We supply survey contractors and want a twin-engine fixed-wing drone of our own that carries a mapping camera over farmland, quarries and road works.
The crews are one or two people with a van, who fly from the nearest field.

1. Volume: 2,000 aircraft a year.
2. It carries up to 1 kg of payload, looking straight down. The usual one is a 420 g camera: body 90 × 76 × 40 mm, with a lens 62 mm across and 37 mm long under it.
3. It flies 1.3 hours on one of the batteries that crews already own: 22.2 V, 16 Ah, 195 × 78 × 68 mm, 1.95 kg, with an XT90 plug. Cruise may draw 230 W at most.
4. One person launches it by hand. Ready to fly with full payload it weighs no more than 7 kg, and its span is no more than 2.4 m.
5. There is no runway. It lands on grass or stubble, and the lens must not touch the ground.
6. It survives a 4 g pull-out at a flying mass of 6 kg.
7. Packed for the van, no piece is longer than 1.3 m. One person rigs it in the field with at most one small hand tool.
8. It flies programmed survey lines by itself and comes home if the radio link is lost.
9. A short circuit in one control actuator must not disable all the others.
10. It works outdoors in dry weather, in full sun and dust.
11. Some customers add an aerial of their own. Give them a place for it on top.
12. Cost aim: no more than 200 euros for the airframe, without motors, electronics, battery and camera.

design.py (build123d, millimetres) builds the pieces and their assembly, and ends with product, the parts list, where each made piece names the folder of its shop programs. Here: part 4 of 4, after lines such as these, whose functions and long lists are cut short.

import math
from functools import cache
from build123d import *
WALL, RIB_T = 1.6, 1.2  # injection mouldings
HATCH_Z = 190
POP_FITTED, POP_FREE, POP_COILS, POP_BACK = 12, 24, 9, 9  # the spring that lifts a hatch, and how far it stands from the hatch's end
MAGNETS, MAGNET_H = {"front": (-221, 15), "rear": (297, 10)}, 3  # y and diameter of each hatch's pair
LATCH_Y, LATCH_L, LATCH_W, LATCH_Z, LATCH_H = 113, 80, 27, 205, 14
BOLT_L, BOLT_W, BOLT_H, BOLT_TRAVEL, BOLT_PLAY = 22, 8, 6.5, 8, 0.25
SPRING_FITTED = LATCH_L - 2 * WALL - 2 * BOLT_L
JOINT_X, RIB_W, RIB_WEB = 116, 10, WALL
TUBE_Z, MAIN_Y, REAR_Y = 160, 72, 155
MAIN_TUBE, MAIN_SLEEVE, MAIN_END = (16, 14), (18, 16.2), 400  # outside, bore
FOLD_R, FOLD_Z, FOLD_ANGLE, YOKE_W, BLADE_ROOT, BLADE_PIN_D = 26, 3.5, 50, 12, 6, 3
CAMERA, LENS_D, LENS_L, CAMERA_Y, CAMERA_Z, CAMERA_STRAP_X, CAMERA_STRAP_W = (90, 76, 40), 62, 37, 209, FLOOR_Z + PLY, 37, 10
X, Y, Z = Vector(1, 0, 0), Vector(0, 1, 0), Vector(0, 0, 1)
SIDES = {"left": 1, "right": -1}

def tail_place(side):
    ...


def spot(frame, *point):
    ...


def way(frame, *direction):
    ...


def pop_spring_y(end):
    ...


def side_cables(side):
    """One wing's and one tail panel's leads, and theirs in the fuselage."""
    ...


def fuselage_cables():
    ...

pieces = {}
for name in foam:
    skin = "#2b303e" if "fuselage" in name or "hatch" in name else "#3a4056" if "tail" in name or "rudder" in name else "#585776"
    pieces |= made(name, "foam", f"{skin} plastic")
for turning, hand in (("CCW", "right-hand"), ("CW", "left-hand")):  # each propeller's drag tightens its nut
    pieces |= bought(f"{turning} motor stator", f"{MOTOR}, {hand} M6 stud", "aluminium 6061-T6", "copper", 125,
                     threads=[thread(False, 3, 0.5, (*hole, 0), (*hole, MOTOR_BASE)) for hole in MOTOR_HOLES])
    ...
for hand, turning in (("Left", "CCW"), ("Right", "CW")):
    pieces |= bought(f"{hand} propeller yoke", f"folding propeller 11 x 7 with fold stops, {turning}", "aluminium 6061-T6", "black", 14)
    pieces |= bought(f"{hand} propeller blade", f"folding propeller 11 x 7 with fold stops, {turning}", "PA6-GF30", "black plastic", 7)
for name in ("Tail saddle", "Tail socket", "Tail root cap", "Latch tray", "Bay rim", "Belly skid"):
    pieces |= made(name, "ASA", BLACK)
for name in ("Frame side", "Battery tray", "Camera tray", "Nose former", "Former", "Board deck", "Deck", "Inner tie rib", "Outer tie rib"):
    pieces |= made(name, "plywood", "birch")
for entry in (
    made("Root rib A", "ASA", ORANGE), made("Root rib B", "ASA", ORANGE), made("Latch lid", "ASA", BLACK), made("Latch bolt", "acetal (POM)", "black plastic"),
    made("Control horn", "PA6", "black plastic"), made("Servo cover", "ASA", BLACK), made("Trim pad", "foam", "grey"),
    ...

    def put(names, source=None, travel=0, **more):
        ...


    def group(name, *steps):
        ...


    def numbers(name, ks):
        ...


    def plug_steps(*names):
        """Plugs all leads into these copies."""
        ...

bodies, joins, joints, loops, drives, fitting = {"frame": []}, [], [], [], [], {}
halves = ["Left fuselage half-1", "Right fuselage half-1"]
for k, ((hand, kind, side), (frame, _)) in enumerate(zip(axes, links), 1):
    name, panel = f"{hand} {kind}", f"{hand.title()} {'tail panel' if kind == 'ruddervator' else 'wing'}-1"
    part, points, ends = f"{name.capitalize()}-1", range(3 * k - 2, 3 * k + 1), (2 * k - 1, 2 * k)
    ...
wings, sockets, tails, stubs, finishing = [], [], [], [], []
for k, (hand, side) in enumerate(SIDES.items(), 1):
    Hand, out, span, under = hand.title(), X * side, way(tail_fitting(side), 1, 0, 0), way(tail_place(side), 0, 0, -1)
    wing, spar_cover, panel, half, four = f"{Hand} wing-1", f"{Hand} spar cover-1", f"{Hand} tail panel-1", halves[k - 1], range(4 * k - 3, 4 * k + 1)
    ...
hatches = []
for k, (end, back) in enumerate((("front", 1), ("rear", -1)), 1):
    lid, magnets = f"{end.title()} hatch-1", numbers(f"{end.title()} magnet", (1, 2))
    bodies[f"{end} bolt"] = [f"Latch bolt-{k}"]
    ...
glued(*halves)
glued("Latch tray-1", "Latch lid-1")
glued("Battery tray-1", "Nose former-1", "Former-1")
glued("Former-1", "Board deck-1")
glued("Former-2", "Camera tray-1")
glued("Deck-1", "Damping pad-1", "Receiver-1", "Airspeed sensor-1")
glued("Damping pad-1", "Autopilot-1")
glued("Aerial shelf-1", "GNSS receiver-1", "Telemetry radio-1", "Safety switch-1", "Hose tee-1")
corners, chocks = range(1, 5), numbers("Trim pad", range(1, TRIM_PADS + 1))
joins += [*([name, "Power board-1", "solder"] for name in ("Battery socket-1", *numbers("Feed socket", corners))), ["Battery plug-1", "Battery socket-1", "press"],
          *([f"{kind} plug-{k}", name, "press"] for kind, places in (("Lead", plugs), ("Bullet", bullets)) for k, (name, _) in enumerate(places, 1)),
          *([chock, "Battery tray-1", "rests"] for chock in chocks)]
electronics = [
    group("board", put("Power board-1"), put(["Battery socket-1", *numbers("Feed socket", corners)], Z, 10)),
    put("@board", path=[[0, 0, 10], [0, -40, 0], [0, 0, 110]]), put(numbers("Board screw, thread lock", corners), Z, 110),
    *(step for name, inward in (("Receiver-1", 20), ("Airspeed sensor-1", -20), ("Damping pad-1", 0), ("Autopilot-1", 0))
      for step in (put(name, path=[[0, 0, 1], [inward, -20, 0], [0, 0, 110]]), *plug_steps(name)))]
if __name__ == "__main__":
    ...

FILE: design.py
    # the leads and hoses are laid before the left half and the spar covers close them in
    order = [
        put(halves[1]), put(["Fuselage stiffener-2", "Pitot tube-1"], X, 80),
        group("battery tray", put("Battery tray-1"), put("Nose former-1", -Y, 10)),
        group("board deck", put("Board deck-1"), put(numbers("Board spacer", corners), Z, 10), put(numbers("Board screw, thread lock", range(5, 9)), -Z, 10)),
        group("centre frame", put("Frame side-2"), put(numbers("Former", (1, 2)), X, 10), put("@battery tray", X, 10), put("@board deck", X, 10),
              put(["Camera tray-1", "Deck-1"], X, 10), put("Frame side-1", X, 10)),
        put("@centre frame", X, 130),
        group("shelf", put("Aerial shelf-1"), put(["GNSS receiver-1", "Telemetry radio-1", "Safety switch-1"], Z, 15), put("Hose tee-1", -Z, 10),
              *plug_steps("GNSS receiver-1", "Telemetry radio-1", "Safety switch-1")), put("@shelf", X, 80), put("Static port-2", -X, 20),
        group("left half", put(halves[0]), put("Fuselage stiffener-1", -X, 80), put("Static port-1", X, 20)), put("@left half", X, 80),
        put(["Main centre sleeve-1", "Rear centre sleeve-1"], X, 240), *stubs,
        group("latch", put("Latch tray-1"), put(numbers("Latch bolt", (1, 2)), Z, 15), put("Latch spring-1", Z, 15), put("Latch lid-1", Z, 15)),
        group("bay rim", put("Bay rim-1"), put(numbers("Insert", (3, 4)), Z, 8)),
        group("tail mount", put("Tail joiner-1"), put("Tail saddle-1", Z, 50), *sockets),
        put("@latch", Z, 20), put("@bay rim", Z, 20), put("Belly skid-1", -Z, 15), put("@tail mount", Z, 35), put(["Front magnet-1", "Rear magnet-1"], Z, 35),
        *electronics, *tails,
        put(["Main joiner-1", "Rear joiner-1"], X, MAIN_END + JOINT_X + 10), *wings, *finishing, *plug_steps(*numbers("Feed socket", corners)),
        put("Camera-1", Z, 200), put(numbers("Camera strap", (1, 2)), in_place="threaded"), *plug_steps("Camera-1"),
        *(put(chock, path=[[0, 50, 0], [0, 0, 130]]) for chock in chocks), put("Battery-1", Z, 130), put(numbers("Battery strap", (1, 2)), in_place="threaded"),
        put("Battery plug-1", Z, 100), *hatches,
    ]

    def flying(turns, flap=0, roll=0, pitch=0, yaw=0):
        return {"left propeller": 360 * turns, "right propeller": 360 * turns, "left flap": -flap, "right flap": -flap, "left aileron": roll, "right aileron": -roll,
                "left ruddervator": pitch - yaw, "right ruddervator": pitch + yaw}

    spring_end = lambda back: [0, LATCH_Y - back * SPRING_FITTED / 2, LATCH_Z + WALL + BOLT_H / 2]
    product = {
        "name": "Skywalker Titan twin-motor fixed-wing survey drone",
        "yearly": 2000,
        "pieces": pieces, "bodies": bodies, "joins": joins, "joints": joints, "loops": loops, "drives": drives, "order": order,
        "stops": [{"joint": f"{end} bolt", "at": at, "between": [f"Latch bolt-{k}", stop]}
                  for k, end in enumerate(("front", "rear"), 1) for at, stop in ((0, "Latch tray-1"), (BOLT_TRAVEL, "Latch lid-1"))]
                 + [{"joint": f"{hand} blade {n}", "at": FOLD_ANGLE, "between": [f"{hand.title()} propeller blade-{n}", f"{hand.title()} propeller yoke-1"]}
                    for hand in SIDES for n in (1, 2)],
        "springs": [{"copy": "Latch spring-1", "from": ["front bolt", spring_end(1)], "to": ["rear bolt", spring_end(-1)]},
                    *({"copy": f"Hatch spring-{k}", "from": ["frame", [0, pop_spring_y(end), HATCH_Z]], "to": ["frame", [0, pop_spring_y(end), HATCH_Z + POP_FITTED]]}
                      for k, end in enumerate(MAGNETS, 1))],
        # At full throttle, standing still, on a full pack (25.2 V, 24.4 V under load) each motor turns 10500 rpm and takes 23 A, 570 W; on 22.2 V it turns 9600 rpm.
        # 22.2 V, laid out for 55 A: battery - 10 AWG pair - XT90-S plug, which is the main switch - shunt on the power board.
        # 22.2 V, laid out for 27 A a side: 40 A fuse on the power board - bullet sockets - 14 AWG pair - wing socket and plug - bullet plugs
        #   - 50 A speed controller - bullet plugs - three phase leads - motor.
        # 5 V, 4 A, twice: a 3 A fuse and a converter on the power board for each side - that side's servo rail in the autopilot - its flap, aileron
        #   and ruddervator servos, which stall at 1.3 A each and have their own potentiometers. A short on one side leaves the other flying.
        # 5 V, 2 A: 3 A fuse and third converter - autopilot, with the current and voltage signals; on to GNSS, telemetry, receiver and airspeed sensor.
        # Signals: autopilot - six-core lead - wing socket and plug - speed controller, and servo socket and plug of flap and aileron;
        #   autopilot - three-core lead - tail socket and plug - servo socket and plug of the ruddervator; autopilot - trigger lead - camera.
        # Air: pitot tube - hose - front barb of the airspeed sensor; both static ports - tee - hose - its rear barb.
        # Stop: the safety switch cuts the outputs to motors and servos; so does the kill switch on the transmitter, through the receiver.
        "cables": [*side_cables(1), *side_cables(-1), *fuselage_cables()],
        "tools": [{"on": "Camera tray-1", "at": [0, CAMERA_Y, CAMERA_Z], "payload_kg": 1}],
        "balances": True,
        "show": [{"move": flying(3, flap=15), "seconds": 1}, {"move": flying(7, flap=15, pitch=20), "seconds": 1, "steady": True},
                 {"move": flying(11, roll=20, yaw=20), "seconds": 1, "steady": True}, {"move": flying(16, roll=-20, yaw=-20), "seconds": 1.2, "steady": True},
                 {"move": flying(20, flap=30, pitch=-20), "seconds": 1, "steady": True}, {"move": flying(22), "seconds": 1}],
        # As drawn it weighs 5.4 kg with its 420 g camera and 6.0 kg with the rated 1 kg, without leads and glue (0.16 kg); with them it balances at y = 77 and 80.
        "spec": {"size": [2160, 1230, None], "grams": 5600, "volts": 22.2, "watts": 230, "run_hours": 1.3, "use": "aircraft, outdoor",
                 # a 4 g pull-out at 6.0 kg: the lift of each wing and the load on each tail panel, which are spread, as one force each
                 "loads": [*({"on": f"{hand.title()} wing-1", "newtons": 118, "way": [0, 0, 1], "at": [side * 530, MAIN_Y, 150]} for hand, side in SIDES.items()),
                           *({"on": f"{hand.title()} tail panel-1", "newtons": 15, "way": list(way(tail_place(side), 0, 0, -1)),
                              "at": list(spot(tail_place(side), side * 175, 820, 0))} for hand, side in SIDES.items())]},
    }
